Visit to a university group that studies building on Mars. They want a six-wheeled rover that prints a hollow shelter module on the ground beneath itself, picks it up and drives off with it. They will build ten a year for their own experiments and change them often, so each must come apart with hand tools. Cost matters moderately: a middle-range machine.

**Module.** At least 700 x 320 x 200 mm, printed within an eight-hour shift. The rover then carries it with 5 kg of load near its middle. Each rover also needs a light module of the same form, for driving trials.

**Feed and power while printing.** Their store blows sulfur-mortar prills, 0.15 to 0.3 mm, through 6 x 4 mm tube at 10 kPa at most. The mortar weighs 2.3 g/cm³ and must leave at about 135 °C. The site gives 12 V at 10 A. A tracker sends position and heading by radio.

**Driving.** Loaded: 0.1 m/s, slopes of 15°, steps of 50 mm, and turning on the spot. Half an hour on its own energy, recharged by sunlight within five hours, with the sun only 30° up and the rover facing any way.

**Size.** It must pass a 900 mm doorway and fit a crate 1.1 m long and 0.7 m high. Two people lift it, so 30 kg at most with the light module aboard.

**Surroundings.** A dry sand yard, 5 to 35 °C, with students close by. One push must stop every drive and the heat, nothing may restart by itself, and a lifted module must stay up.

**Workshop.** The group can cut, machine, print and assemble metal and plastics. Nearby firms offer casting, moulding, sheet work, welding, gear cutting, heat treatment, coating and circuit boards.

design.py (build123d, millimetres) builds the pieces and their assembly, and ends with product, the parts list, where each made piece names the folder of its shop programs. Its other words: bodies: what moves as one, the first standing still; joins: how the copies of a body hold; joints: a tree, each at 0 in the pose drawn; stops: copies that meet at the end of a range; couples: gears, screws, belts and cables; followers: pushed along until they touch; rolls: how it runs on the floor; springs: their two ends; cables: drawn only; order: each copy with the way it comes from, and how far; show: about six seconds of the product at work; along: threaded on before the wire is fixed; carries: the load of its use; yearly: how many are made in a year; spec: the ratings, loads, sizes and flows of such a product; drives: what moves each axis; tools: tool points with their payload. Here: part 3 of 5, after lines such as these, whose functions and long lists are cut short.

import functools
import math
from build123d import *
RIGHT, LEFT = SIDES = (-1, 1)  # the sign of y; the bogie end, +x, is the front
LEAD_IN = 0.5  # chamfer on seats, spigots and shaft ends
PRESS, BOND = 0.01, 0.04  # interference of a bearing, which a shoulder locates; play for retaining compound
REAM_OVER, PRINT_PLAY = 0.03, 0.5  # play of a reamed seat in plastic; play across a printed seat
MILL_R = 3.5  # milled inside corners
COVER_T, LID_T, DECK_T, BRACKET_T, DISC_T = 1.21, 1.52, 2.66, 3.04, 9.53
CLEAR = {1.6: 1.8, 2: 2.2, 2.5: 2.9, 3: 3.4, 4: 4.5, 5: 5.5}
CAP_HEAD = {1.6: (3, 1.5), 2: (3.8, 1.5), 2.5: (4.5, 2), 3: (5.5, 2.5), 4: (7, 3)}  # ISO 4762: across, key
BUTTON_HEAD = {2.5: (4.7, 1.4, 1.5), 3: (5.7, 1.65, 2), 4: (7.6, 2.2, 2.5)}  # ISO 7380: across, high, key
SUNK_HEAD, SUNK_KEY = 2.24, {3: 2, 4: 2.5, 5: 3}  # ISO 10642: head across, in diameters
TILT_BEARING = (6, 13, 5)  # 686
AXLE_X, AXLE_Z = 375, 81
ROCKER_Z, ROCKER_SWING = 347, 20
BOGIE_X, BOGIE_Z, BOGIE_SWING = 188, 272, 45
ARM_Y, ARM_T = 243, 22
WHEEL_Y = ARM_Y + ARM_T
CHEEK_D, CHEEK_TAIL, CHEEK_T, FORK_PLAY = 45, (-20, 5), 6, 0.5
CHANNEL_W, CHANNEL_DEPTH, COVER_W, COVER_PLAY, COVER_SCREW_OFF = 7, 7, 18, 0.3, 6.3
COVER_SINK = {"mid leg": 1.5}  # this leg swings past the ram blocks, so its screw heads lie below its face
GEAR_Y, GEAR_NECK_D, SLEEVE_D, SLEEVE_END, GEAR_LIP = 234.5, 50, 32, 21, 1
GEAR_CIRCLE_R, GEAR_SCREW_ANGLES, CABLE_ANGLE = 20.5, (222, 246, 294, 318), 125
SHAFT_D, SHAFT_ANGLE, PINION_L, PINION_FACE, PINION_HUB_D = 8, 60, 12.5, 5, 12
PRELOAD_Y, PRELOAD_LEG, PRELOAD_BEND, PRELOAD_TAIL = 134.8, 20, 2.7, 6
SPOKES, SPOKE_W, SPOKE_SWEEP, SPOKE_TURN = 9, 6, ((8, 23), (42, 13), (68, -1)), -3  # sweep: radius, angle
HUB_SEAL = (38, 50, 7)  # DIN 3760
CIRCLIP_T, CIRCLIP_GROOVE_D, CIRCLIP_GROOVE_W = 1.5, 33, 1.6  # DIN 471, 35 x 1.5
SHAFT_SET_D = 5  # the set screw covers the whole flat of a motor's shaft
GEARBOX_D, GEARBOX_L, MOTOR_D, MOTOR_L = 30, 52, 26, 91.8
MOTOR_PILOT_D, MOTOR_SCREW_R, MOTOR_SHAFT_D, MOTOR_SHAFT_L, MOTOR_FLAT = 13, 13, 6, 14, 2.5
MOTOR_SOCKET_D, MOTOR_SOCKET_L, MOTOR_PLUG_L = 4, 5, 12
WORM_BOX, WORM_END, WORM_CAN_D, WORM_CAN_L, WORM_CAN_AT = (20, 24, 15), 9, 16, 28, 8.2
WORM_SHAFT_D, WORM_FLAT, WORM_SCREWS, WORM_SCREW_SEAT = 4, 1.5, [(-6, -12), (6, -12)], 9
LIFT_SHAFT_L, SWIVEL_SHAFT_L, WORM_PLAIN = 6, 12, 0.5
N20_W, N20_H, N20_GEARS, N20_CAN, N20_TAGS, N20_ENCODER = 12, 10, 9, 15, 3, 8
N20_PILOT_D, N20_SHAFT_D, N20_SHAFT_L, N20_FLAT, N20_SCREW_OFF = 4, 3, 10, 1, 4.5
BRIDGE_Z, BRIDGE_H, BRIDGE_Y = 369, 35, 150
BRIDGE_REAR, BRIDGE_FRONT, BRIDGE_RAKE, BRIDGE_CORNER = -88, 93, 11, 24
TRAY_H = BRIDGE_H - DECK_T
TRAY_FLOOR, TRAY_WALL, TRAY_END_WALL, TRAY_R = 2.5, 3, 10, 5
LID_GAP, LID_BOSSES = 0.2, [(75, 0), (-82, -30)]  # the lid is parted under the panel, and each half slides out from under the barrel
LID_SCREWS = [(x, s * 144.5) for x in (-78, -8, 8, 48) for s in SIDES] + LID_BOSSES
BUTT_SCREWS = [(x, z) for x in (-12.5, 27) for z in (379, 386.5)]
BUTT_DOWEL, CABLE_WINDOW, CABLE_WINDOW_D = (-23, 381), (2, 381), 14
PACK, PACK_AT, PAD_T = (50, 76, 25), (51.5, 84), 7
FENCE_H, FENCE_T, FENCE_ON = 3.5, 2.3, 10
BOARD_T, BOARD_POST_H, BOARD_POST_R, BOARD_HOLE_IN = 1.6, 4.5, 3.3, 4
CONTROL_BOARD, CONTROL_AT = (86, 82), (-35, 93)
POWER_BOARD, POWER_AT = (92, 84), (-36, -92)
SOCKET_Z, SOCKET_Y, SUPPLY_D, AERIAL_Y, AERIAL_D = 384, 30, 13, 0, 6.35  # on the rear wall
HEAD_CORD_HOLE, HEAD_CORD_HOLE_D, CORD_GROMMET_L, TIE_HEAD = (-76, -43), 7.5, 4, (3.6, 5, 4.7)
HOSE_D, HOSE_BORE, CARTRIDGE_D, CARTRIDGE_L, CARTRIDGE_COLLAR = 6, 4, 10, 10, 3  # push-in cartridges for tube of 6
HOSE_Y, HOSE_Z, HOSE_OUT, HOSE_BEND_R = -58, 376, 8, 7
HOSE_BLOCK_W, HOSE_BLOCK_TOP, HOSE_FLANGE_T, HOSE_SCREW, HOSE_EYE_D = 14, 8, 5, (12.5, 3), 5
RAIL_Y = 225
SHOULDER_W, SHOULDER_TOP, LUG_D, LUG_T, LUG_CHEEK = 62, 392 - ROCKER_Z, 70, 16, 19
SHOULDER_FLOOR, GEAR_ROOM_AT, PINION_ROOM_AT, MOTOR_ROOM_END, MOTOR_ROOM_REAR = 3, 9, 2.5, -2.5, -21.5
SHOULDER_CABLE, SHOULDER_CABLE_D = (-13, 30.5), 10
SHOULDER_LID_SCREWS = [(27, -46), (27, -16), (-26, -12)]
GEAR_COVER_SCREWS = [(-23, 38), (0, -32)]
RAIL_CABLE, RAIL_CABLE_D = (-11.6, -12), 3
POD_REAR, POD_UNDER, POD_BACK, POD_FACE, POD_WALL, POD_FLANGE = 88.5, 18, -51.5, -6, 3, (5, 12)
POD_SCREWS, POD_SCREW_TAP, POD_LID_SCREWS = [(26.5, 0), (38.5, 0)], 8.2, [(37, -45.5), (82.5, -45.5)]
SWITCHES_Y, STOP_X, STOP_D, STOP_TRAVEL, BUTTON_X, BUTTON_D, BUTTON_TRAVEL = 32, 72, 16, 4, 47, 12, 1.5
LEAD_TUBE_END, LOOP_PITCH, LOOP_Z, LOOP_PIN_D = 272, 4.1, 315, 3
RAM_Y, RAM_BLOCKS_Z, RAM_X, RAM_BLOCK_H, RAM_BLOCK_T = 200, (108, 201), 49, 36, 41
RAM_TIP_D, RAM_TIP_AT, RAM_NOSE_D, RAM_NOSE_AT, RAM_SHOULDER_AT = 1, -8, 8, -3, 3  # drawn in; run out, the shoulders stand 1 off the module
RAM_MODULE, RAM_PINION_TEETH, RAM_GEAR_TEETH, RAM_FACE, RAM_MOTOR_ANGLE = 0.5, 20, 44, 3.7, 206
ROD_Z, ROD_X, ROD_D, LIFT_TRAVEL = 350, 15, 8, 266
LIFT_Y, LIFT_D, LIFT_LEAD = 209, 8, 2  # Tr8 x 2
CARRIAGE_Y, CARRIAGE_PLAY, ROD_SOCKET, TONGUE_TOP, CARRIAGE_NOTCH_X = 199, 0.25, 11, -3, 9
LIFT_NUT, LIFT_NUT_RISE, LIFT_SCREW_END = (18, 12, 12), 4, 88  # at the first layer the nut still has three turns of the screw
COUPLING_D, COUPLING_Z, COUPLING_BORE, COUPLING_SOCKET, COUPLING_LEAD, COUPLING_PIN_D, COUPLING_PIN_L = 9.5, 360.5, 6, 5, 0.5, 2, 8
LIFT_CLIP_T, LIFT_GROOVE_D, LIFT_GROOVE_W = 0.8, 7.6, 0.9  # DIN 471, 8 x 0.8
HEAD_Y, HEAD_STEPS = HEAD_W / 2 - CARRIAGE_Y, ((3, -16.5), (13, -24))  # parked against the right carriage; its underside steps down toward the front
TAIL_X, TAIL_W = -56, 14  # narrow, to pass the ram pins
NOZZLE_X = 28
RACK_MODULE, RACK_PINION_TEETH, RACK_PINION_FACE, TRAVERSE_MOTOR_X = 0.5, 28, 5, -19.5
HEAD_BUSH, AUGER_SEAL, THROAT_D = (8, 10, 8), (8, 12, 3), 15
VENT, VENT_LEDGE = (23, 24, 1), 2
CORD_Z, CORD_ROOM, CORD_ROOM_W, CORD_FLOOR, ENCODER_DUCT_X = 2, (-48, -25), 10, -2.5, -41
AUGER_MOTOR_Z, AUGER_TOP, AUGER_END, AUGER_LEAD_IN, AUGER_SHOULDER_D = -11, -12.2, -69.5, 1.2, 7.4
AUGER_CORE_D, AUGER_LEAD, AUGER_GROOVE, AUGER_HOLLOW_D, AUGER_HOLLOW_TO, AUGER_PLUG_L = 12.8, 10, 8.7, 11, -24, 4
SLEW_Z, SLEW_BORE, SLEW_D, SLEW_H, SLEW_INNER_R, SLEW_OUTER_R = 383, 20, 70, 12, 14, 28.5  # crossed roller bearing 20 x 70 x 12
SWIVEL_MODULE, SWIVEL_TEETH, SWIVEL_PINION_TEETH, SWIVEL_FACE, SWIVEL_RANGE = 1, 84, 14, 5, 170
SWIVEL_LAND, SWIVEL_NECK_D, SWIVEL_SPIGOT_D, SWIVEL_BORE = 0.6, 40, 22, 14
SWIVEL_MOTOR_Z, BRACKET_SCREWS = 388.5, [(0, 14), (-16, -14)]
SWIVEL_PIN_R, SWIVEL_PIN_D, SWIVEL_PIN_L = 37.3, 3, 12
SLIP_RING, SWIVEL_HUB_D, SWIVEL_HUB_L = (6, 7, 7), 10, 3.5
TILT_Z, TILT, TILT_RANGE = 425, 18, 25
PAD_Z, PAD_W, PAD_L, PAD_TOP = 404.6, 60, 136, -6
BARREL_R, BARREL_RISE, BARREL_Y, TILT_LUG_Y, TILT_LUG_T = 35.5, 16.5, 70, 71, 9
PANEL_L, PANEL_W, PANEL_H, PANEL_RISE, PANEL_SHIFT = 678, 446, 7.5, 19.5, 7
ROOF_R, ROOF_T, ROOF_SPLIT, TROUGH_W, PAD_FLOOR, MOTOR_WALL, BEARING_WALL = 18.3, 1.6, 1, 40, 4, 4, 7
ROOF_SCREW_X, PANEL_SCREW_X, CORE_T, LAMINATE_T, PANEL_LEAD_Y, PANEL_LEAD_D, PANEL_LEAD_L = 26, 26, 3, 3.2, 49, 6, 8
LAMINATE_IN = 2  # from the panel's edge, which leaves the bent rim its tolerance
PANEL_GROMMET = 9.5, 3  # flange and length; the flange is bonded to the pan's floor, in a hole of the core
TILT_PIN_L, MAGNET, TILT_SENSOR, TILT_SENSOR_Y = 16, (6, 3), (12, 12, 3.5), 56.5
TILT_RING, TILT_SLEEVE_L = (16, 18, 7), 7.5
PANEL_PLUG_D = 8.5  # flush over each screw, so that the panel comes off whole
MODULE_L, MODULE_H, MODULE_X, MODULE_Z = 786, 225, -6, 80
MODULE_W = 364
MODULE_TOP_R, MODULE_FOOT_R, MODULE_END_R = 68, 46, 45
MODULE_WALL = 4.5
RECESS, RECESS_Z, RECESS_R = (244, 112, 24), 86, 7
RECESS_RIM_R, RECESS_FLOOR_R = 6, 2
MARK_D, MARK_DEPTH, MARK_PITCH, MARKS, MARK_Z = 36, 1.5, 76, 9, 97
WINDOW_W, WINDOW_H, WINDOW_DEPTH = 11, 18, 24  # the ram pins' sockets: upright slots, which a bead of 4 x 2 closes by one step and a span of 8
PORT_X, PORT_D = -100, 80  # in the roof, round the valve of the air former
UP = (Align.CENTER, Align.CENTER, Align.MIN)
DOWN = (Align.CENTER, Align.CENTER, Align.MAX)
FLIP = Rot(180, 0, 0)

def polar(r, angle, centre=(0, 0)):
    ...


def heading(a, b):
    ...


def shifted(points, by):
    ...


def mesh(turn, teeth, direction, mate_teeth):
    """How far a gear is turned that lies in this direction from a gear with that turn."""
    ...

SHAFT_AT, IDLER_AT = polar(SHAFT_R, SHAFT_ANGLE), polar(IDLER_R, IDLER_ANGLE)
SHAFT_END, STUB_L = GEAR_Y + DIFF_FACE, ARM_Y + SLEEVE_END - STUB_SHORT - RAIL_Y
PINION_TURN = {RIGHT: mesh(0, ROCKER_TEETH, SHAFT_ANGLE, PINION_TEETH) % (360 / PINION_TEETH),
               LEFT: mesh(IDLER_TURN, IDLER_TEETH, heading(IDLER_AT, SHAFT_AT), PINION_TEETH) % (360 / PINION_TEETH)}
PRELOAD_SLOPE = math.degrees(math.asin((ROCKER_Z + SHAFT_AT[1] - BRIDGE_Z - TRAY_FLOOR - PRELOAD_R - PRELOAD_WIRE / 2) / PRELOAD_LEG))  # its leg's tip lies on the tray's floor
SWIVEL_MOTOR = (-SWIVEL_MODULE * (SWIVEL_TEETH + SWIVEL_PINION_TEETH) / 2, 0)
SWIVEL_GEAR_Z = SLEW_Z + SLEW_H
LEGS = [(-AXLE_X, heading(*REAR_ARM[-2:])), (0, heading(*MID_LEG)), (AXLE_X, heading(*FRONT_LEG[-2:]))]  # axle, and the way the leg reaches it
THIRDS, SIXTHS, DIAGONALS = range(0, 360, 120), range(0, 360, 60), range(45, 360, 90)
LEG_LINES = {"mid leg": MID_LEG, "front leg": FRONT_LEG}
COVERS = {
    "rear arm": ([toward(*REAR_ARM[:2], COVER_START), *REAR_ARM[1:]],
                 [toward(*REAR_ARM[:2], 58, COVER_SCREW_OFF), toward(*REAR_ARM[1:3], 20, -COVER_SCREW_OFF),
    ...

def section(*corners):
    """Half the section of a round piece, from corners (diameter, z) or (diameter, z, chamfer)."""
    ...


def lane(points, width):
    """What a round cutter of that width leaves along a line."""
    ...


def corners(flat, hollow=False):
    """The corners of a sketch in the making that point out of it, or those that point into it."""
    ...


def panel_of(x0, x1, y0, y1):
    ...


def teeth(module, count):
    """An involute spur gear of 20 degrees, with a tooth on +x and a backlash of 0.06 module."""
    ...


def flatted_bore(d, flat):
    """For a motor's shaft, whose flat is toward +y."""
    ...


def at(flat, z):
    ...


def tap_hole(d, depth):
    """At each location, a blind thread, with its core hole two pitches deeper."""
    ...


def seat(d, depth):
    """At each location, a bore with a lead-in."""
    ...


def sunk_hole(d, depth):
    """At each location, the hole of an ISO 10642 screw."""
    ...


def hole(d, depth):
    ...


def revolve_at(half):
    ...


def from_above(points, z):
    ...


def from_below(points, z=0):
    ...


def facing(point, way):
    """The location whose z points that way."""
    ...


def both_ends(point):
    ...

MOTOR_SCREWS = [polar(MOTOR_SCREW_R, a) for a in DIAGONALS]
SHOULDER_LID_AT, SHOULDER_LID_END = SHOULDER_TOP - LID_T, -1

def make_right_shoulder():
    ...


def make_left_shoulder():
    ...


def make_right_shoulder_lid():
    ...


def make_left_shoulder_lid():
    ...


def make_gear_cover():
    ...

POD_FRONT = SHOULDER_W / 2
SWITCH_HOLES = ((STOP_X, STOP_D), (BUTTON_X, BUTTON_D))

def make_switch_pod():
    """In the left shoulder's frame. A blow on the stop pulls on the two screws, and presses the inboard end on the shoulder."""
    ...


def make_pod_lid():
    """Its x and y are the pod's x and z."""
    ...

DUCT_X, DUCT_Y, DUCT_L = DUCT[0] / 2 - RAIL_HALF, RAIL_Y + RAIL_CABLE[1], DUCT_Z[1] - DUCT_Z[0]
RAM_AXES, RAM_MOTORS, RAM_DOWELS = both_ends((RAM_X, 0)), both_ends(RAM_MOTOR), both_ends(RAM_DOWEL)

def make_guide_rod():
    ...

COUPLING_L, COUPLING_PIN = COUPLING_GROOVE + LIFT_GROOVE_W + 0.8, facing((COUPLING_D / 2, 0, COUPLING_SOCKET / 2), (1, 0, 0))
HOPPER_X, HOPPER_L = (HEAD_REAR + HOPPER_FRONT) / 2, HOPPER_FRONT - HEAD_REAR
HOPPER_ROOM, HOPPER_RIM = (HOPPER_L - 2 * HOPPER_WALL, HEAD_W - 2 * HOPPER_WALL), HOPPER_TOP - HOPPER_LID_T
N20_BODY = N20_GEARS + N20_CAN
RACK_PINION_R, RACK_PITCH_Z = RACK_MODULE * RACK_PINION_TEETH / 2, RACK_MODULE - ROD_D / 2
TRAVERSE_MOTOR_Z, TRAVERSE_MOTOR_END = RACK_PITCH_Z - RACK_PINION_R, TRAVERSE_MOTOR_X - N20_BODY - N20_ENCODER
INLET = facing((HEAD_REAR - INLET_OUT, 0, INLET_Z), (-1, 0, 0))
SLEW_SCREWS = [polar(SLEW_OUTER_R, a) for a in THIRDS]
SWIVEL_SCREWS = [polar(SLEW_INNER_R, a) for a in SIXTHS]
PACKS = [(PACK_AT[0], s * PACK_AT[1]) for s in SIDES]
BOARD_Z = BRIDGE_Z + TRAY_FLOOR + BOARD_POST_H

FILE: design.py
REAR_HOLES = ((SOCKET_Y, SUPPLY_D + 0.5), (AERIAL_Y, AERIAL_D + 0.15))
HOSE_SCREWS = [facing((0, y, z), (-1, 0, 0)) for y, z in both_ends(HOSE_SCREW)]
HOSE_PORTS = [facing((-HOSE_OUT - HOSE_BEND_R - CARTRIDGE_L, 0, 0), (-1, 0, 0)), facing((-HOSE_OUT, 0, -HOSE_BEND_R - CARTRIDGE_L), (0, 0, -1))]


def board_holes(size):
    return [(sx * (size[0] / 2 - BOARD_HOLE_IN), sy * (size[1] / 2 - BOARD_HOLE_IN)) for sx in SIDES for sy in SIDES]


BOARD_SCREWS = shifted(board_holes(CONTROL_BOARD), CONTROL_AT) + shifted(board_holes(POWER_BOARD), POWER_AT)


def bridge_plan(rear, front, half, corner):
    with BuildSketch() as flat:
        Polygon((rear, -half), (front - corner, -half), (front, corner - half), (front, half - corner), (front - corner, half), (rear, half), align=None)
    return flat.sketch


def make_bridge_tray():
    inner_front = BRIDGE_FRONT - BRIDGE_RAKE - TRAY_WALL
    with BuildSketch() as room:
        add(bridge_plan(BRIDGE_REAR + TRAY_WALL, inner_front, BRIDGE_Y - TRAY_END_WALL, BRIDGE_CORNER - 8))
        with Locations(*LID_BOSSES):
            Circle(5, mode=Mode.SUBTRACT)
        fillet(corners(room), TRAY_R)
    with BuildSketch() as low_room:  # the power board's rear posts run on into the walls
        add(room.sketch)
        for x, y in shifted(board_holes(POWER_BOARD)[:2], POWER_AT):
            add(panel_of(BRIDGE_REAR, x + BOARD_POST_R, -BRIDGE_Y if y < POWER_AT[1] else y - BOARD_POST_R, y + BOARD_POST_R), mode=Mode.SUBTRACT)
        fillet(corners(low_room), MILL_R)
    with BuildSketch() as floor:  # all but the fences round the packs
        add(low_room.sketch)
        for x, y in PACKS:
            with Locations((x + FENCE_ON, y + math.copysign(FENCE_ON, y))):  # runs on into the walls
                Rectangle(*[size + 2 * (FENCE_T + FENCE_ON) for size in PACK[:2]], mode=Mode.SUBTRACT)
        fillet(corners(floor), MILL_R)
        with Locations(*PACKS):
            RectangleRounded(PACK[0] + 0.6, PACK[1] + 0.6, MILL_R)
    with BuildPart() as tray:
        extrude(bridge_plan(BRIDGE_REAR, BRIDGE_FRONT, BRIDGE_Y, BRIDGE_CORNER), math.hypot(TRAY_H, BRIDGE_RAKE), dir=(-BRIDGE_RAKE, 0, TRAY_H))
        split(bisect_by=Plane.YZ.offset(BRIDGE_REAR))
        for flat, z in ((room, BOARD_POST_H), (low_room, FENCE_H), (floor, 0)):
            extrude(at(flat.sketch, TRAY_FLOOR + z), TRAY_H, mode=Mode.SUBTRACT)
        # three posts carry and centre the swivel bearing
        for a in THIRDS:
            extrude(lane([polar(SLEW_OUTER_R, a), polar(SLEW_D / 2, a)], 10), SLEW_Z + 2.5 - BRIDGE_Z)
        with from_above([(0, 0)], SLEW_Z - BRIDGE_Z):
            Cylinder(SLEW_D / 2 + 0.03, 3, align=UP, mode=Mode.SUBTRACT)
        with from_above(SLEW_SCREWS, SLEW_Z - BRIDGE_Z):
            tap_hole(3, 8.5)
        with from_above(shifted(BRACKET_SCREWS, SWIVEL_MOTOR), SWIVEL_MOTOR_Z - BRIDGE_Z):
            Cylinder(4.5, SWIVEL_MOTOR_Z - BRIDGE_Z, align=DOWN)
            tap_hole(3, 8)
        with from_above(BOARD_SCREWS, BOARD_Z - BRIDGE_Z):
            Cylinder(BOARD_POST_R - 0.1, BOARD_Z - BRIDGE_Z, align=DOWN)
            hole(3, BOARD_Z - BRIDGE_Z)
        with from_above([HEAD_CORD_HOLE], TRAY_FLOOR):
            hole(HEAD_CORD_HOLE_D, TRAY_FLOOR)
        with from_above(LID_SCREWS, TRAY_H):
            tap_hole(3, 6.5)
        # end walls and rear wall
        through = [(p, CLEAR[4]) for p in BUTT_SCREWS] + [(BUTT_DOWEL, 3.02), (CABLE_WINDOW, CABLE_WINDOW_D), ((SHAFT_AT[0], ROCKER_Z + SHAFT_AT[1]), SHAFT_D + 1)]
        for (x, z), d in through:
            with Locations(*[facing((x, s * BRIDGE_Y, z - BRIDGE_Z), (0, s, 0)) for s in SIDES]):
                hole(d, TRAY_END_WALL)
        for y, d in REAR_HOLES:
            with Locations(facing((BRIDGE_REAR, y, SOCKET_Z - BRIDGE_Z), (-1, 0, 0))):
                hole(d, TRAY_WALL)
        with Locations(*[Pos(BRIDGE_REAR, HOSE_Y, HOSE_Z - BRIDGE_Z) * screw for screw in HOSE_SCREWS]):
            hole(4, TRAY_WALL)
    return tray.part

def make_hose_block():
    """The store's hose plugs in at its back and the head's coil from below, so the head feels no pull from outside. The store's hose and the supply lead are laced
    to a wire that hooks into its eye; a reel at the store keeps that taut with 10 N, 90 or more over the print. x = 0 is the bridge's rear wall."""
    rear, under = HOSE_PORTS[0].position.X, HOSE_PORTS[1].position.Z
    with BuildPart() as block:
        with BuildSketch(Plane.XZ) as flank:
            add(panel_of(rear, 0, under, HOSE_BLOCK_TOP))
            fillet(flank.vertices().group_by(Axis.X)[0], 2)
            with Locations((rear + HOSE_EYE_D, under + HOSE_EYE_D)):
                Circle(HOSE_EYE_D / 2, mode=Mode.SUBTRACT)
        extrude(amount=HOSE_BLOCK_W / 2, both=True)
        extrude(Plane.YZ * lane(both_ends(HOSE_SCREW), 2 * (HOSE_BLOCK_TOP - HOSE_SCREW[1])), -HOSE_FLANGE_T)
        with Locations(*HOSE_PORTS):
            hole(CARTRIDGE_D, CARTRIDGE_L)
        with BuildSketch(Plane((-HOSE_OUT, 0, -HOSE_BEND_R))):
            Circle((HOSE_BORE + PRINT_PLAY) / 2)
        revolve(axis=Axis((-HOSE_OUT - HOSE_BEND_R, 0, -HOSE_BEND_R), (0, -1, 0)), revolution_arc=90, mode=Mode.SUBTRACT)
        with Locations(*[screw * Pos(0, 0, HOSE_FLANGE_T) for screw in HOSE_SCREWS]):
            hole(CLEAR[4], HOSE_FLANGE_T)
    return block.part


def lid_screws(way):
    return [point for point in LID_SCREWS if point[0] * way > 0]


def bridge_lid(way):
    with BuildPart() as lid:
        with BuildSketch():
            add(bridge_plan(BRIDGE_REAR, BRIDGE_FRONT - BRIDGE_RAKE, BRIDGE_Y, BRIDGE_CORNER))
            add(panel_of(*sorted((way * LID_GAP / 2, way * BRIDGE_Y)), -BRIDGE_Y, BRIDGE_Y), mode=Mode.INTERSECT)
            Circle(SWIVEL_NECK_D / 2 + 0.5, mode=Mode.SUBTRACT)
        extrude(amount=DECK_T)
        with from_above(lid_screws(way), DECK_T):
            sunk_hole(3, DECK_T)
    return lid.part


def make_front_bridge_lid():
    """Over the packs."""
    return bridge_lid(1)


def make_rear_bridge_lid():
    """Over the boards and the swivel's motor."""
    return bridge_lid(-1)


def make_pack_pad():
    """Foam under the lid; it presses a pack into its fence."""
    with BuildPart() as pad:
        Box(PACK[0] - 10, PACK[1] - 16, PAD_T, align=UP)
    return pad.part


def bare_board(size):
    with BuildPart() as board:
        Box(*size, BOARD_T, align=UP)
        with from_above(board_holes(size), BOARD_T):
            hole(3.2, BOARD_T)
    return board.part


def make_control_board():
    return bare_board(CONTROL_BOARD)


def make_power_board():
    return bare_board(POWER_BOARD)


# Swivel, tilt barrel and panel


def make_swivel_gear():
    """z = 0 lies on the bearing's inner ring."""
    neck, d = PAD_Z - SWIVEL_GEAR_Z, SLEW_BORE - 0.03
    with BuildPart() as gear:
        revolve(section((SWIVEL_BORE, -4, 0.3), (d, -4, LEAD_IN), (d, 0), (SWIVEL_NECK_D - 2, 0), (SWIVEL_NECK_D - 2, SWIVEL_LAND), (SWIVEL_NECK_D, SWIVEL_LAND),
                        (SWIVEL_NECK_D, neck), (SWIVEL_SPIGOT_D, neck), (SWIVEL_SPIGOT_D, neck + 1.8, 0.3), (SWIVEL_BORE, neck + 1.8, 0.3)))
        with BuildSketch(Plane.XY.offset(SWIVEL_LAND)):
            add(teeth(SWIVEL_MODULE, SWIVEL_TEETH))
            Circle(SWIVEL_NECK_D / 2 - 2, mode=Mode.SUBTRACT)
        extrude(amount=SWIVEL_FACE)
        with from_above(SWIVEL_SCREWS, neck):
            hole(CLEAR[3], neck)
        with from_above([(SWIVEL_PIN_R, 0)], SWIVEL_LAND + SWIVEL_FACE):
            hole(SWIVEL_PIN_D - 0.02, SWIVEL_FACE)
    return gear.part


def make_swivel_pinion():
    """It sits on a tolerance ring, which slips at 0.45 N m: a push of over 7 N on the panel's corner turns the panel, and spares the worm."""
    with BuildPart() as pinion:
        extrude(teeth(SWIVEL_MODULE, SWIVEL_PINION_TEETH), SWIVEL_FACE)
        Cylinder(SWIVEL_HUB_D / 2, SWIVEL_HUB_L, align=DOWN)
        with from_above([(0, 0)], SWIVEL_FACE):
            hole(SLIP_RING[1], SWIVEL_FACE + SWIVEL_HUB_L)
    return pinion.part


def make_swivel_sleeve():
    """On the flat of the motor's shaft, inside the tolerance ring."""
    with BuildPart() as sleeve:
        revolve(section((0, -SWIVEL_HUB_L), (SLIP_RING[0], -SWIVEL_HUB_L, 0.3), (SLIP_RING[0], SWIVEL_FACE, 0.3), (0, SWIVEL_FACE)))
        extrude(flatted_bore(WORM_SHAFT_D, WORM_FLAT), SWIVEL_FACE, both=True, mode=Mode.SUBTRACT)
    return sleeve.part


def make_swivel_bracket():
    """The gear's pin meets its tab at both ends of the swivel's range."""
    tab_x, tab = -SWIVEL_MOTOR[0] - SWIVEL_PIN_R + 1.8, polar(SWIVEL_PIN_R, SWIVEL_RANGE)[1] - SWIVEL_PIN_D / 2
    with BuildPart() as bracket:
        with BuildSketch() as flat:
            Polygon((-22, -20), (9, -20), (9, 20), (-9, 20), (-22, -8), align=None)
            fillet(flat.vertices(), 4)
            add(panel_of(0, tab_x, -tab, tab))
        extrude(amount=BRACKET_T)
        with from_above([(0, 0)], BRACKET_T):
            hole(6.5, BRACKET_T)
        with from_above(WORM_SCREWS, BRACKET_T):
            hole(2, BRACKET_T)
        with from_above(BRACKET_SCREWS, BRACKET_T):
            sunk_hole(3, BRACKET_T)
    return bracket.part


PAD_UNDER = PAD_Z - TILT_Z
ROOF_SCREWS = both_ends((ROOF_SCREW_X, 0))
PANEL_SCREWS = [(x, s * (TILT_LUG_Y + TILT_LUG_T / 2)) for s in SIDES for x in (-PANEL_SCREW_X, PANEL_SCREW_X)]


def barrel_section(roof_r):
    """Round below; above, a roof that the panel clears at both ends of its tilt."""
    eave = polar(50, -TILT_RANGE, polar(roof_r, 90 - TILT_RANGE))
    with BuildSketch(Plane.XZ) as flat:
        with BuildLine():
            ridge = ThreePointArc(*(polar(roof_r, 90 + k * TILT_RANGE) for k in (-1, 0, 1)))
            Polyline(ridge @ 1, (-eave[0], eave[1]), (-eave[0], PAD_UNDER), (eave[0], PAD_UNDER), eave, ridge @ 0)
        make_face()
        with Locations((0, BARREL_RISE)):
            Circle(BARREL_R, mode=Mode.INTERSECT)
    return flat.sketch


def roof_room(play=0):
    return at(panel_of(-PAD_W, PAD_W, MOTOR_WALL - BARREL_Y + play, BARREL_Y - BEARING_WALL - play), ROOF_SPLIT)


def make_tilt_barrel():
    """The pad and the barrel, about the tilt axis."""
    floor = PAD_UNDER + PAD_FLOOR
    with BuildPart() as barrel:
        extrude(barrel_section(ROOF_R), BARREL_Y, both=True)
        with Locations((0, 0, PAD_UNDER)):
            Box(PAD_W, PAD_L, PAD_TOP - PAD_UNDER, align=UP)
        extrude(roof_room(), ROOF_R, mode=Mode.SUBTRACT)
        extrude(at(panel_of(-TROUGH_W / 2, TROUGH_W / 2, MOTOR_WALL - BARREL_Y, BARREL_Y - BEARING_WALL), floor), -2 * floor, mode=Mode.SUBTRACT)
        extrude(at(panel_of(-TILT_SENSOR[0] / 2, TILT_SENSOR[0] / 2, TILT_SENSOR_Y - 2, TILT_SENSOR_Y), floor), TILT_SENSOR[1] / 2 - floor)  # carries the angle sensor
        with from_below([(0, 0)], PAD_UNDER):
            hole(SWIVEL_SPIGOT_D + PRINT_PLAY, 2)
            hole(SWIVEL_BORE + 4, PAD_FLOOR)
        with from_above(SWIVEL_SCREWS, floor):
            sunk_hole(3, PAD_FLOOR)
        with from_above(ROOF_SCREWS, ROOF_SPLIT):
            hole(3.5, 5.5)
        with Locations(Plane.XZ.offset(BARREL_Y).location):
            hole(MOTOR_PILOT_D + PRINT_PLAY, MOTOR_WALL)
            with Locations(*MOTOR_SCREWS):
                sunk_hole(3, MOTOR_WALL)
        with Locations(facing((0, BARREL_Y, 0), (0, 1, 0))):
            seat(TILT_BEARING[1] + REAM_OVER, TILT_BEARING[2])
            hole(TILT_BEARING[1] - 2.5, BEARING_WALL)
    return barrel.part


def make_barrel_roof():
    with BuildPart() as roof:
        extrude(barrel_section(ROOF_R), BARREL_Y, both=True)
        with BuildSketch(Plane.XZ):
            add(Plane.XZ.to_local_coords(barrel_section(ROOF_R - ROOF_T)))
            Rectangle(TROUGH_W, 3 * ROOF_R, mode=Mode.INTERSECT)
        extrude(amount=BARREL_Y, both=True, mode=Mode.SUBTRACT)
        extrude(roof_room(PRINT_PLAY / 2), ROOF_R, mode=Mode.INTERSECT)
        with from_above(ROOF_SCREWS, ROOF_R):
            hole(5.5, ROOF_R - ROOF_SPLIT - 2)
            hole(CLEAR[2.5], ROOF_R)
        with BuildSketch():  # the panel's lead swings in this slot
            with Locations((0, PANEL_LEAD_Y)):
                SlotOverall(24, 6)
        extrude(amount=ROOF_R + 1, mode=Mode.SUBTRACT)
    return roof.part


def tilt_lug():
    """z = 0 is its inner face."""
    with BuildPart() as lug:
        with BuildSketch():
            with Locations((0, BARREL_RISE)):
                Circle(BARREL_R)
            add(panel_of(-PAD_W, PAD_W, PANEL_RISE, PAD_W), mode=Mode.SUBTRACT)
        extrude(amount=TILT_LUG_T)
        with from_above([(0, 0)], TILT_LUG_T):
            hole(MOTOR_SHAFT_D + 0.02, TILT_LUG_T)
        with Locations(*[facing((x, PANEL_RISE, TILT_LUG_T / 2), (0, 1, 0)) for x in (-PANEL_SCREW_X, PANEL_SCREW_X)]):
            tap_hole(4, 10.5)
    return lug.part


def make_tilt_lug():
    """On the left. It turns the pin that the angle is read from."""
    with BuildPart() as lug:
        add(tilt_lug())
        with Locations(facing((0, PANEL_RISE, TILT_LUG_T / 2), (0, 1, 0))):
            hole(SHAFT_SET_D, PANEL_RISE)
    return lug.part


def make_slip_lug():
    """On the right. It sits on a tolerance ring, which slips at 5 N m: a push of over 14 N on the panel's edge tilts the panel, and spares the gearbox."""
    with BuildPart() as lug:
        add(tilt_lug())
        with from_below([(0, 0)]):
            seat(TILT_RING[1], TILT_SLEEVE_L)
    return lug.part


def make_tilt_sleeve():
    """Bonded on the flat of the motor's shaft, inside the tolerance ring."""
    with BuildPart() as sleeve:
        revolve(section((0, 0), (TILT_RING[0], 0, 0.3), (TILT_RING[0], TILT_SLEEVE_L, 0.3), (0, TILT_SLEEVE_L)))
        extrude(flatted_bore(MOTOR_SHAFT_D, MOTOR_FLAT), TILT_SLEEVE_L, mode=Mode.SUBTRACT)
    return sleeve.part


PAN_BEND = 2 * COVER_T  # outer radius
PAN_NOTCH = PAN_BEND + 1  # the corners stay open
PAN_HOLES, PAN_LEAD = shifted(PANEL_SCREWS, (-PANEL_SHIFT, 0)), (-PANEL_SHIFT, PANEL_LEAD_Y)


def folded(width):
    """The pan's section: a floor with an edge folded up at each side."""
    with BuildSketch() as flat:
        RectangleRounded(width, 2 * PANEL_H + 2 * PAN_BEND, PAN_BEND, align=(Align.CENTER, Align.MIN))
        with Locations((0, COVER_T)):
            RectangleRounded(width - 2 * COVER_T, 2 * PANEL_H, PAN_BEND - COVER_T, align=(Align.CENTER, Align.MIN), mode=Mode.SUBTRACT)
        add(panel_of(-width, width, 0, PANEL_H), mode=Mode.INTERSECT)
    return flat.sketch


def make_panel_pan():
    with BuildPart() as pan:
        extrude(Plane.XZ * folded(PANEL_L), PANEL_W / 2 - PAN_NOTCH, both=True)
        extrude(Plane.YZ * folded(PANEL_W), PANEL_L / 2 - PAN_NOTCH, both=True)
        with from_above(PAN_HOLES, COVER_T):
            hole(CLEAR[4], COVER_T)
        with from_above([PAN_LEAD], COVER_T):
            hole(PANEL_LEAD_D, COVER_T)
    return pan.part


def make_panel_core():
    """Rigid foam: bonded between pan and laminate, it makes them one sandwich."""
    with BuildPart() as core:
        Box(PANEL_L - 2 * PAN_NOTCH, PANEL_W - 2 * PAN_NOTCH, CORE_T, align=UP)
        with from_above([*PAN_HOLES, PAN_LEAD], CORE_T):
            hole(10, CORE_T)
    return core.part


# The module: z = 0 is its underside

SOCKETS = [(x - MODULE_X, z - MODULE_Z) for x, _ in RAM_AXES for z in RAM_BLOCKS_Z]


def module_form(wall=0):
    """The module's outside, or the room inside that wall."""
    with BuildPart() as form:
        with BuildSketch(Plane.YZ) as across:
            add(panel_of(wall - MODULE_W / 2, MODULE_W / 2 - wall, wall, MODULE_H - wall))
            fillet(across.vertices().group_by(Axis.Y)[-1], MODULE_TOP_R - wall)
            fillet(across.vertices().group_by(Axis.Y)[0], MODULE_FOOT_R - wall)
        extrude(amount=MODULE_L / 2 - wall, both=True)
        fillet(form.edges().group_by(Axis.X)[0] + form.edges().group_by(Axis.X)[-1], MODULE_END_R - wall)
        for way in SIDES:
            with BuildSketch(Plane((way * (MODULE_L / 2 - RECESS[2] - wall), 0, RECESS_Z), x_dir=(0, 1, 0), z_dir=(way, 0, 0))):
                RectangleRounded(RECESS[0] + 2 * wall, RECESS[1] + 2 * wall, RECESS_R + wall)
            extrude(amount=2 * RECESS[2], mode=Mode.SUBTRACT)
            edges = form.edges(Select.NEW)
            fillet([edge for edge in edges if abs(edge.center().X) > MODULE_L / 2 - RECESS[2]], RECESS_RIM_R - 0.85 * wall)  # powder gathers here
            fillet(form.edges().filter_by_position(Axis.X, *[way * (MODULE_L / 2 - RECESS[2] - wall) + off for off in (-0.01, 0.01)]), RECESS_FLOOR_R + wall)
        with Locations(*[facing((MARK_PITCH * (k - (MARKS - 1) / 2), s * MODULE_W / 2, MARK_Z), (0, s, 0)) for k in range(MARKS) for s in SIDES]):
            mouth, depth = MARK_D + 2 * math.sqrt(2) * wall, MARK_DEPTH + wall
            revolve_at(section((0, 0), (mouth, 0), (mouth - 2 * depth, -depth), (0, -depth)))
    return form.part


def module_windows():
    """Each hangs on its pin by the flat at its top, which leaves the pin 1.5 to each side and 10 below. A pin's cone lifts a window that lies up to 3.5 too low.
    They are narrower than the pins' shoulders, which so hold the module sideways at any height."""
    with BuildSketch() as flat:
        with Locations(*shifted(SOCKETS, (0, (RAM_NOSE_D - WINDOW_H) / 2))):
            RectangleRounded(WINDOW_W, WINDOW_H, MILL_R)
    return flat.sketch


def make_module():
    with BuildPart() as module:
        add(module_form())
        add(module_form(MODULE_WALL), mode=Mode.SUBTRACT)
        for s in SIDES:
            extrude(Plane.XZ.offset(s * MODULE_W / 2) * module_windows(), WINDOW_DEPTH, dir=(0, s, 0), mode=Mode.SUBTRACT)
        with from_above([(PORT_X, 0)], MODULE_H):
            hole(PORT_D, MODULE_WALL)
    return module.part


# Bought parts


def hex_socket(key, z, depth):
    with BuildSketch(Plane.XY.offset(z), mode=Mode.PRIVATE) as socket:
        RegularPolygon(key / 2, 6, major_radius=False)
    extrude(socket.sketch, -depth, mode=Mode.SUBTRACT)


@functools.cache
def make_cap_screw(d, length):
    across, key = CAP_HEAD[d]
    with BuildPart() as screw:
        revolve(section((0, -length), (d, -length, 0.12 * d), (d, 0), (across, 0), (across, d, 0.09 * d), (0, d)))
        hex_socket(key, d, 0.55 * d)
    return screw.part


@functools.cache
def make_button_screw(d, length):
    across, high, key = BUTTON_HEAD[d]
    with BuildPart() as screw:
        revolve(section((0, -length), (d, -length, 0.12 * d), (d, 0), (across, 0), (across, 0.15 * high), (0.86 * across, 0.58 * high), (0.5 * across, high), (0, high)))
        hex_socket(key, high, 0.6 * high)
    return screw.part


@functools.cache
def make_sunk_screw(d, length):
    with BuildPart() as screw:
        revolve(section((0, -length), (d, -length, 0.1 * d), (d, (1 - SUNK_HEAD) * d / 2), (SUNK_HEAD * d, 0), (0, 0)))
        hex_socket(SUNK_KEY[d], 0, 0.44 * d)
    return screw.part


@functools.cache
def make_set_screw(d, length):
    with BuildPart() as screw:
        revolve(section((0, -length), (d, -length, 0.12 * d), (d, 0), (0, 0)))
        hex_socket(d / 2, 0, 0.52 * d)
    return screw.part


@functools.cache
def make_dowel(d, length):
    with BuildPart() as pin:
        revolve(section((0, 0), (d, 0, 0.1 * d), (d, length, 0.1 * d), (0, length)))
    return pin.part


@functools.cache
def make_sleeve(bore, d, length):
    """A bush, a grommet, a tube, a ring, or the heater."""
    with BuildPart() as sleeve:
        revolve(section((bore, 0), (d, 0), (d, length), (bore, length)))
    return sleeve.part


@functools.cache
def make_insert(d, length=4):
    with BuildPart() as insert:
        revolve(section((d, -length), (d + 1, -length), (d + 1, 0), (d, 0)))
    return insert.part


def make_inner_ring(bore, d, width):
    return make_sleeve(bore, bore + 0.32 * (d - bore), width)


@functools.cache
def make_outer_ring(bore, d, width):
    """With the balls and the seals."""
    inside = bore + 0.32 * (d - bore) + 0.1
    with BuildPart() as ring:
        revolve(section((inside, 0), (d, 0, 0.3), (d, width, 0.3), (inside, width)))
    return ring.part


def make_hub_seal():
    """Its rubber rim is larger than the seat, and its lip smaller than the tube."""
    bore, d, width = HUB_SEAL
    with BuildPart() as seal:
        revolve(section((bore + 1, 0), (d + 0.2, 0), (d + 0.2, width, 0.5), (d - 2.5, width), (d - 2.5, 1.5), (bore + 3.5, 1.5), (bore + 3.5, width - 1), (bore + 1.5, width - 1), (bore - 0.6, width - 2.5)))
    return seal.part


def make_auger_seal():
    """Its lip faces the throat."""
    bore, d, width = AUGER_SEAL
    with BuildPart() as seal:
        revolve(section((bore + 0.6, width), (d + 0.1, width, 0.3), (d + 0.1, 0), (d - 1.2, 0), (d - 1.2, width - 1), (bore + 1.4, width - 1), (bore + 1.2, 0.3), (bore - 0.3, 0.8)))
    return seal.part


def make_auger_plug():
    """A cup, pressed in with its floor outward: it keeps the melt out of the hollow."""
    d = AUGER_HOLLOW_D + 0.09
    with BuildPart() as plug:
        revolve(section((0, 0), (d, 0, 0.3), (d, AUGER_PLUG_L), (d - 1.6, AUGER_PLUG_L), (d - 1.6, 0.8), (0, 0.8)))
    return plug.part


def make_hose_cartridge():
    """z = 0 is the mouth of its hole; the hose bottoms 1 short of its end."""
    d = CARTRIDGE_D + 0.09
    with BuildPart() as cartridge:
        revolve(section((HOSE_BORE, -CARTRIDGE_L), (d, -CARTRIDGE_L, LEAD_IN), (d, 0), (d - 2, 0), (d - 2, CARTRIDGE_COLLAR / 2), (d, CARTRIDGE_COLLAR / 2), (d, CARTRIDGE_COLLAR, 0.3),
                        (HOSE_D + 0.1, CARTRIDGE_COLLAR), (HOSE_D + 0.1, 1 - CARTRIDGE_L), (HOSE_BORE, 1 - CARTRIDGE_L)))
    return cartridge.part


def make_vent_filter():
    with BuildPart() as sheet:
        Box(*VENT, align=DOWN)
    return sheet.part


def make_circlip():
    inner = CIRCLIP_GROOVE_D / 2
    with BuildPart() as ring:
        with BuildSketch():
            with Locations((0, 0.8)):
                Circle(inner + 3.1)
            add(panel_of(-7.5, 7.5, -2 * inner, 0))
            Circle(inner + 5.6, mode=Mode.INTERSECT)
            Circle(inner, mode=Mode.SUBTRACT)
            add(panel_of(-2.5, 2.5, -2 * inner, 0), mode=Mode.SUBTRACT)
            with Locations(*both_ends((5, -19))):
                Circle(1.25, mode=Mode.SUBTRACT)
        extrude(amount=CIRCLIP_T)
    return ring.part


def make_lift_circlip():
    inner = LIFT_GROOVE_D / 2
    with BuildPart() as ring:
        with BuildSketch():
            with Locations((0, 0.3)):
                Circle(inner + 1.2)
            add(panel_of(-3, 3, -inner - 3, 0))
            Circle(inner, mode=Mode.SUBTRACT)
            add(panel_of(-0.6, 0.6, -2 * inner, 0), mode=Mode.SUBTRACT)
            with Locations(*both_ends((1.8, -5.4))):
                Circle(0.6, mode=Mode.SUBTRACT)
        extrude(amount=LIFT_CLIP_T)
    return ring.part


def flatted_shaft(d, inside, length, flat, plain=2):
    """A motor's output shaft, with its flat toward +y."""
    with BuildPart() as shaft:
        revolve(section((0, -inside), (d, -inside), (d, length, 0.3), (0, length)))
        extrude(at(panel_of(-d, d, flat, d), plain), length, mode=Mode.SUBTRACT)
    return shaft.part


def make_gear_motor():
    with BuildPart() as motor:
        revolve(section((0, -MOTOR_L), (MOTOR_D, -MOTOR_L, 1), (MOTOR_D, -GEARBOX_L), (GEARBOX_D, -GEARBOX_L, 1), (GEARBOX_D, 0), (MOTOR_PILOT_D, 0), (MOTOR_PILOT_D, 1.5), (0, 1.5)))
        with from_above([(0, 0)], 1.5):
            hole(MOTOR_SHAFT_D + 0.04, 13.55)
        with from_above(MOTOR_SCREWS, 0):
            hole(3, 6)
        with from_below([(0, 0)], -MOTOR_L):
            hole(MOTOR_SOCKET_D, MOTOR_SOCKET_L + 0.5)
    return motor.part


def make_motor_plug():
    """In the motor's frame. A wheel's plug stays in its leg, and the motor is drawn off it."""
    d, nose = CHANNEL_W - 1 - BOND, MOTOR_SOCKET_D + 0.02
    with BuildPart() as plug:
        revolve(section((0, -MOTOR_L - MOTOR_PLUG_L), (d, -MOTOR_L - MOTOR_PLUG_L, 1), (d, -MOTOR_L), (nose, -MOTOR_L), (nose, MOTOR_SOCKET_L - MOTOR_L, LEAD_IN), (0, MOTOR_SOCKET_L - MOTOR_L)))
    return plug.part


def make_gear_motor_shaft():
    return flatted_shaft(MOTOR_SHAFT_D, 12, MOTOR_SHAFT_L, MOTOR_FLAT)


def make_worm_motor():
    width, length, height = WORM_BOX
    with BuildPart() as motor:
        with BuildSketch():
            with Locations((0, WORM_END - length / 2)):
                RectangleRounded(width, length, 2)
        extrude(amount=-height)
        with Locations(facing((0, WORM_END - length, -WORM_CAN_AT), (0, -1, 0))):
            Cylinder(WORM_CAN_D / 2, WORM_CAN_L, align=UP)
        hole(WORM_SHAFT_D + 0.04, 10.05)
        with from_below(WORM_SCREWS, -height):
            hole(CAP_HEAD[2][0] + 0.5, height - WORM_SCREW_SEAT)
            hole(CLEAR[2], height)
    return motor.part


def make_worm_motor_shaft(length):
    return flatted_shaft(WORM_SHAFT_D, 10, length, WORM_FLAT, WORM_PLAIN)


def make_n20_motor(encoder=False):
    with BuildPart() as motor:
        Box(N20_H, N20_W, N20_GEARS, align=DOWN)
        Cylinder(N20_PILOT_D / 2, 0.8, align=UP)
        with BuildSketch(Plane.XY.offset(-N20_GEARS)):
            Circle(N20_W / 2)
            Rectangle(N20_H, 2 * N20_W, mode=Mode.INTERSECT)
        extrude(amount=-N20_CAN)
        with from_above([(0, 0)] if encoder else [(0, -4), (0, 4)], -N20_BODY):
            Box(*((N20_H, N20_W, N20_ENCODER) if encoder else (1.8, 0.4, N20_TAGS)), align=DOWN)
        with from_above([(0, 0)], 0.8):
            hole(N20_SHAFT_D + 0.04, 6.85)
        with Locations((0, -N20_SCREW_OFF), (0, N20_SCREW_OFF)):
            hole(1.6, 2)
    return motor.part


def make_n20_shaft():
    return flatted_shaft(N20_SHAFT_D, 6, N20_SHAFT_L, N20_FLAT)


def make_lift_screw():
    """Tr8 x 2 with a machined end; z = 0 is the coupling's lower face."""
    end = LIFT_SCREW_END - COUPLING_Z
    with BuildPart() as screw:
        revolve(section((0, end), (LIFT_D, end, LEAD_IN), (LIFT_D, 0), (COUPLING_BORE, 0), (COUPLING_BORE, COUPLING_SOCKET - 0.3, 0.3), (0, COUPLING_SOCKET - 0.3)))
        with Locations(COUPLING_PIN):
            hole(COUPLING_PIN_D + 0.02, COUPLING_D)
    return screw.part


def make_lift_nut():
    with BuildPart() as nut:
        Box(*LIFT_NUT)
        fillet(nut.edges().filter_by(Axis.Y), 2.6)
        Cylinder(LIFT_D / 2 + 0.03, LIFT_NUT[2], mode=Mode.SUBTRACT)
    return nut.part


def make_traverse_rack():
    """Drawn to its pitch plane, which faces -y."""
    with BuildPart() as rack:
        add(make_guide_rod())
        extrude(panel_of(-ROD_D, ROD_D, -ROD_D, RACK_PITCH_Z), CARRIAGE_Y, both=True, mode=Mode.SUBTRACT)
    return rack.part


def make_traverse_pinion():
    """Drawn to its pitch circle."""
    with BuildPart() as pinion:
        Cylinder(RACK_PINION_R - 0.03, RACK_PINION_FACE, align=UP)
        extrude(flatted_bore(N20_SHAFT_D, N20_FLAT), RACK_PINION_FACE, mode=Mode.SUBTRACT)
    return pinion.part


def make_tilt_sensor():
    with BuildPart() as sensor:
        Box(*TILT_SENSOR, align=UP)
    return sensor.part


def make_slew_outer_ring():
    with BuildPart() as ring:
        revolve(section((42, 0), (SLEW_D, 0, 0.6), (SLEW_D, SLEW_H, 0.6), (42, SLEW_H), (42, 9.2), (48.4, 6), (42, 2.8)))
        with from_above([polar(SLEW_OUTER_R, a) for a in SIXTHS], SLEW_H):
            hole(6.5, 3.3)
            hole(CLEAR[3], SLEW_H)
    return ring.part


def make_slew_inner_ring():
    with BuildPart() as ring:
        revolve(section((SLEW_BORE, 0, 0.6), (41, 0), (41, 2.6), (41.5, 2.6), (48.3, 6), (41.5, 9.4), (41, 9.4), (41, SLEW_H), (SLEW_BORE, SLEW_H, 0.6)))
        with from_above(SWIVEL_SCREWS, SLEW_H):
            hole(3, SLEW_H)
    return ring.part


def make_battery_pack():
    with BuildPart() as pack:
        with BuildSketch():
            RectangleRounded(*PACK[:2], MILL_R)
        extrude(amount=PACK[2])
    return pack.part


def make_emergency_stop():
    with BuildPart() as stop:
        revolve(section((0, -9.5), (16, -9.5), (16, 0), (20, 0), (20, 5, 1), (13.4, 5), (13.4, 0), (0, 0)))
    return stop.part


def make_stop_head():
    with BuildPart() as head:
        revolve(section((0, STOP_TRAVEL), (13.2, STOP_TRAVEL), (13.2, 13), (30, 13, 1), (30, 27), (0, 27)))
        fillet(head.edges().group_by(Axis.Z)[-1], 7)
    return head.part


def make_stop_contacts():
    with BuildPart() as contacts:
        with BuildSketch(Plane.XY.offset(-9.5)):
            RectangleRounded(20, 20, 2)
        extrude(amount=-6)
        with Locations((0, 0, -28)):
            Box(17.3, 17.8, 12.5, align=UP)
            with GridLocations(8.8, 13.3, 2, 2):
                Box(2.8, 0.5, 6, align=DOWN)
    return contacts.part


def make_power_button():
    with BuildPart() as button:
        revolve(section((0, -18), (10, -18), (10, -12), (12, -12), (12, 0), (14, 0), (14, 1.5, 0.8), (9.2, 1.5), (9.2, -1 - BUTTON_TRAVEL), (0, -1 - BUTTON_TRAVEL)))
        with from_above(both_ends((2.5, 0)), -18):
            Box(0.5, 2.2, 5, align=DOWN)
    return button.part


def make_button_cap():
    with BuildPart() as cap:
        revolve(section((0, -1), (9, -1), (9, 1.8, 0.25), (0, 1.8)))
    return cap.part


def make_supply_socket():
    with BuildPart() as socket:
        revolve(section((0, -14), (10, -14), (10, -9), (SUPPLY_D, -9), (SUPPLY_D, 0), (18, 0), (18, 2), (14, 2), (14, 10, LEAD_IN), (10, 10), (10, 2), (0, 2)))
    return socket.part


def make_aerial():
    with BuildPart() as aerial:
        revolve(section((0, -9), (AERIAL_D, -9), (AERIAL_D, 0), (9, 0), (9, 10), (8, 11), (7, 28, 1.5), (0, 28)))
    return aerial.part


def make_panel_nut(d, key, high):
    with BuildPart() as nut:
        with BuildSketch():
            RegularPolygon(key / 2, 6, major_radius=False, rotation=30)
            Circle(d / 2, mode=Mode.SUBTRACT)
        extrude(amount=-high)
    return nut.part


def make_stop_nut():
    with BuildPart() as nut:
        with BuildSketch():
            Circle(10)
            Circle(8, mode=Mode.SUBTRACT)
            with PolarLocations(10, 12):
                Circle(1, mode=Mode.SUBTRACT)
        extrude(amount=-4)
    return nut.part


def make_cord_tie():
    """Drawn tight round the head's cords, behind the hole that they leave by."""
    bundle = HEAD_CORD_HOLE_D - 1
    with BuildPart() as tie:
        Cylinder(bundle / 2 + 1, 2.5)
        with Locations((-(bundle + TIE_HEAD[0]) / 2, 0)):
            Box(*TIE_HEAD)
        Cylinder(bundle / 2, 2.5, mode=Mode.SUBTRACT)
    return tie.part


def make_solar_laminate():
    with BuildPart() as laminate:
        Box(PANEL_L - 2 * LAMINATE_IN, PANEL_W - 2 * LAMINATE_IN, LAMINATE_T, align=UP)
        with from_above(PAN_HOLES, LAMINATE_T):
            hole(PANEL_PLUG_D, LAMINATE_T)
    return laminate.part


# Where the pieces stand. Copies count from right to left, and from the rear forward.


def side(s, x, y, z, turn=0):
    """A frame on the right or on the left: z outboard, y up, turned so far from forward toward up."""
    return Plane((x, s * y, z), x_dir=(-s, 0, 0), z_dir=(0, s, 0)).location * Rot(0, 0, -s * turn)


def across(points, y, centre=(0, 0), turn=Pos()):
    """On both sides, at points given forward and up from a centre."""
    return [side(s, x, y, z) * turn for s in SIDES for x, z in shifted(points, centre)]


def laid_flat(centre, y):
    """A flat cover lies the same way round on both sides."""
    return [side(RIGHT, centre[0], y if s == RIGHT else -y - COVER_T, centre[1]) for s in SIDES]


def cover_screws(names, centre, y):
    return [side(s, x, y + COVER_SINK.get(name, 0), z) * FLIP for s in SIDES for name in names for x, z in shifted(COVERS[name][1], centre)]


def on(frames, points=((0, 0),), z=0, turn=Pos()):
    return [frame * Pos(x, y, z) * turn for frame in frames for x, y in points]


def stacked(frames, heights):
    return [frame * Pos(0, 0, z) for frame in frames for z in heights]


TO_Y, FROM_Y = Rot(-90, 0, 0), Rot(90, 0, 0)  # z along +y, and along -y
ROCKER, BOGIE = (0, ROCKER_Z), (BOGIE_X, BOGIE_Z)
BOGIE_Y, CHEEK_Y, GEAR_COVER_Y, PIVOT_CAP_Y = ARM_Y + FORK_PLAY, ARM_Y - CHEEK_T, RAIL_Y + LUG_T, ARM_Y + SLEEVE_END
TRAY_INSIDE, FLOOR_Z = BRIDGE_Y - TRAY_END_WALL, BRIDGE_Z + TRAY_FLOOR
(SHAFT_X, SHAFT_Z), (IDLER_X, IDLER_Z) = shifted([SHAFT_AT, IDLER_AT], ROCKER)
GEAR_SCREWS = [polar(GEAR_CIRCLE_R, a) for a in GEAR_SCREW_ANGLES]

WORLD = [Pos()]
ROCKER_AXES, BOGIE_AXES = across([ROCKER], 0), across([BOGIE], 0)

ARM_COVER_SCREWS, LEG_COVER_SCREWS = cover_screws(("rear arm", "front arm"), ROCKER, ARM_Y), cover_screws(LEG_LINES, BOGIE, BOGIE_Y)
CROSS_SHAFT = side(LEFT, SHAFT_X, 0, SHAFT_Z, PINION_TURN[RIGHT])
PRELOAD = side(LEFT, SHAFT_X, PRELOAD_Y, SHAFT_Z, PRELOAD_SLOPE)
PINIONS = [side(LEFT, SHAFT_X, y, SHAFT_Z, PINION_TURN[s]) for s, y in zip(SIDES, (-SHAFT_END, SHAFT_END - PINION_L))]
HUBS = [side(s, x, WHEEL_Y, AXLE_Z, way - 90) for s in SIDES for x, way in LEGS]
WHEELS = [side(s, x, WHEEL_Y, AXLE_Z, SPOKE_TURN) for s in SIDES for x, _ in LEGS]
LIFTS = across([(0, 0)], LIFT_Y, turn=TO_Y)  # on the floor under each lift screw: z up, y inboard
LIFT_MOTORS = on(LIFTS, z=BRIDGE_Z + SHOULDER_FLOOR, turn=FLIP)
RAM_BLOCKS = across([(0, z) for z in RAM_BLOCKS_Z], RAM_Y)
RAM_PINIONS = [block * Pos(*motor, 0) * Rot(0, 0, mesh(0, RAM_GEAR_TEETH, heading(axis, motor), RAM_PINION_TEETH))
               for block in RAM_BLOCKS for axis, motor in zip(RAM_AXES, RAM_MOTORS)]
HEAD = Pos(0, HEAD_Y, ROD_Z)
EXTRUDER, HOPPER_LID = HEAD * Pos(NOZZLE_X, 0, 0), HEAD * Pos(HOPPER_X, 0, HOPPER_RIM)
AUGER_MOTOR = EXTRUDER * Pos(0, 0, AUGER_MOTOR_Z) * FLIP
TRAVERSE_MOTOR = HEAD * Plane((TRAVERSE_MOTOR_X, 0, TRAVERSE_MOTOR_Z), x_dir=(0, 1, 0), z_dir=(1, 0, 0)).location
SWIVEL_DRIVE = Pos(*SWIVEL_MOTOR, SWIVEL_MOTOR_Z)
SWIVEL_PINION = Pos(*SWIVEL_MOTOR, SWIVEL_GEAR_Z + SWIVEL_LAND) * Rot(0, 0, mesh(0, SWIVEL_TEETH, 180, SWIVEL_PINION_TEETH))
TILT_AXIS, TILT_MOTOR_Y = Pos(0, 0, TILT_Z), BARREL_Y - MOTOR_WALL
TILT_MOTOR = side(RIGHT, 0, TILT_MOTOR_Y, TILT_Z)
TILT_LUGS = [side(s, 0, TILT_LUG_Y, TILT_Z, TILT) for s in SIDES]
PANEL = TILT_AXIS * Rot(0, -TILT, 0) * Pos(PANEL_SHIFT, 0, PANEL_RISE)
CORD_HOLES = [Pos(*HEAD_CORD_HOLE, BRIDGE_Z), HEAD * Pos(TAIL_X, 0, CORD_Z) * Rot(0, 90, 0)]
CORD_TIES = [hole * Pos(0, 0, z) for hole, z in zip(CORD_HOLES, (CORD_GROMMET_L + 1.25, CORD_ROOM[0] - TAIL_X + TIE_HEAD[2] / 2))]
HOSE_BLOCK = Pos(BRIDGE_REAR, HOSE_Y, HOSE_Z)
CARTRIDGES = [*[HOSE_BLOCK * port for port in HOSE_PORTS], HEAD * INLET]
POD = side(LEFT, 0, RAIL_Y, ROCKER_Z)
POD_BOSSES = [POD * Pos(x, SHOULDER_LID_AT, z) * TO_Y for x, z in POD_LID_SCREWS]
STOP, BUTTON = on([POD], [(x, SWITCHES_Y) for x, _ in SWITCH_HOLES], POD_FACE)
SOCKET, AERIAL = [Pos(BRIDGE_REAR, y, SOCKET_Z) * Rot(0, 0, -90) * FROM_Y for y, _ in REAR_HOLES]


def grommet(hole_d, length):
    return make_sleeve(hole_d - 1, hole_d - BOND, length)


def make_panel_grommet():
    bore, d, (flange, length), under = PANEL_LEAD_D - 1, PANEL_LEAD_D - BOND, PANEL_GROMMET, -COVER_T - 0.5
    with BuildPart() as sleeve:
        revolve(section((bore, under), (d, under), (d, 0), (flange, 0), (flange, under + length), (bore, under + length)))
    return sleeve.part


def tolerance_ring(bore, d, width):
    return make_sleeve(bore - 0.03, d + 0.03, width)


def copies(piece, places):
    return [place * piece for place in places]


if __name__ == "__main__":
    assembly = Compound(children=[
        # bridge
        Pos(0, 0, BRIDGE_Z) * make_bridge_tray(),  # Bridge tray-1
        Pos(0, 0, BRIDGE_Z + TRAY_H) * make_front_bridge_lid(),  # Front bridge lid-1
        Pos(0, 0, BRIDGE_Z + TRAY_H) * make_rear_bridge_lid(),  # Rear bridge lid-1
        *copies(make_sunk_screw(3, 8), on(WORLD, LID_SCREWS, BRIDGE_Z + BRIDGE_H)),  # Bridge lid screw
        *copies(make_battery_pack(), on(WORLD, PACKS, FLOOR_Z)),  # Battery pack
        *copies(make_pack_pad(), on(WORLD, PACKS, FLOOR_Z + PACK[2])),  # Pack pad
        Pos(*CONTROL_AT, BOARD_Z) * make_control_board(),  # Control board-1
        Pos(*POWER_AT, BOARD_Z) * make_power_board(),  # Power board-1
        *copies(make_button_screw(3, 6), on(WORLD, BOARD_SCREWS, BOARD_Z + BOARD_T)),  # Board screw
        SOCKET * make_supply_socket(),  # Supply socket-1
        SOCKET * Pos(0, 0, -TRAY_WALL) * make_panel_nut(SUPPLY_D, 16, 3),  # Socket nut-1
        AERIAL * make_aerial(),  # Aerial-1
        AERIAL * Pos(0, 0, -TRAY_WALL) * make_panel_nut(AERIAL_D, 8, 2),  # Aerial nut-1
        *copies(grommet(CABLE_WINDOW_D, TRAY_END_WALL), across([CABLE_WINDOW], TRAY_INSIDE)),  # Tray grommet
        *copies(grommet(HEAD_CORD_HOLE_D, CORD_GROMMET_L), CORD_HOLES),  # Cord grommet
        *copies(make_cord_tie(), CORD_TIES),  # Cord tie
        HOSE_BLOCK * make_hose_block(),  # Hose block-1
        *copies(make_cap_screw(4, 8), on([HOSE_BLOCK * screw for screw in HOSE_SCREWS], z=HOSE_FLANGE_T)),  # Hose block screw
        *copies(make_hose_cartridge(), CARTRIDGES),  # Hose cartridge
        # shoulders
        side(RIGHT, 0, RAIL_Y, ROCKER_Z) * make_right_shoulder(),  # Right shoulder-1
        side(LEFT, 0, RAIL_Y, ROCKER_Z) * make_left_shoulder(),  # Left shoulder-1
        *copies(make_cap_screw(4, 20), across(BUTT_SCREWS, TRAY_INSIDE, turn=FLIP)),  # Shoulder screw
        *copies(make_dowel(3, 8), across([BUTT_DOWEL], BRIDGE_Y - 4)),  # Shoulder dowel
        Pos(0, -RAIL_Y, ROCKER_Z + SHOULDER_TOP) * FLIP * make_right_shoulder_lid(),  # Right shoulder lid-1
        Pos(0, RAIL_Y, ROCKER_Z + SHOULDER_LID_AT) * make_left_shoulder_lid(),  # Left shoulder lid-1
        *copies(make_button_screw(2.5, 6), [Pos(x, s * (RAIL_Y + y), ROCKER_Z + SHOULDER_TOP) for s in SIDES for x, y in SHOULDER_LID_SCREWS]),  # Shoulder lid screw
        *copies(make_gear_cover(), laid_flat(ROCKER, GEAR_COVER_Y)),  # Gear cover
        *copies(make_button_screw(2.5, 6), across(GEAR_COVER_SCREWS, GEAR_COVER_Y + COVER_T, ROCKER)),  # Gear cover screw
        *copies(grommet(SHOULDER_CABLE_D, 5), across([SHOULDER_CABLE], RAIL_Y + PINION_ROOM_AT - 5, ROCKER)),  # Shoulder grommet
        *copies(grommet(RAIL_CABLE_D, BRIDGE_Z + SHOULDER_FLOOR - LEAD_TUBE_END), [Pos(RAIL_CABLE[0], s * DUCT_Y, LEAD_TUBE_END) for s in SIDES]),  # Lead tube
        # switches
        POD * make_switch_pod(),  # Switch pod-1
        *copies(make_cap_screw(4, 12), [POD * facing((POD_FRONT + POD_FLANGE[0], y, z), (1, 0, 0)) for y, z in POD_SCREWS]),  # Pod screw
        POD * Pos(0, SHOULDER_TOP, 0) * FROM_Y * make_pod_lid(),  # Pod lid-1
        *copies(make_insert(2.5), POD_BOSSES),  # Pod insert
        *copies(make_button_screw(2.5, 6), on(POD_BOSSES, z=LID_T)),  # Pod lid screw
        STOP * make_emergency_stop(),  # Emergency stop-1
        STOP * make_stop_head(),  # Stop head-1
        STOP * make_stop_contacts(),  # Stop contacts-1
        STOP * Pos(0, 0, -POD_WALL) * make_stop_nut(),  # Stop nut-1
        BUTTON * make_power_button(),  # Power button-1
        BUTTON * make_button_cap(),  # Button cap-1
        BUTTON * Pos(0, 0, -POD_WALL) * make_panel_nut(BUTTON_D, 14, 3),  # Panel nut-1
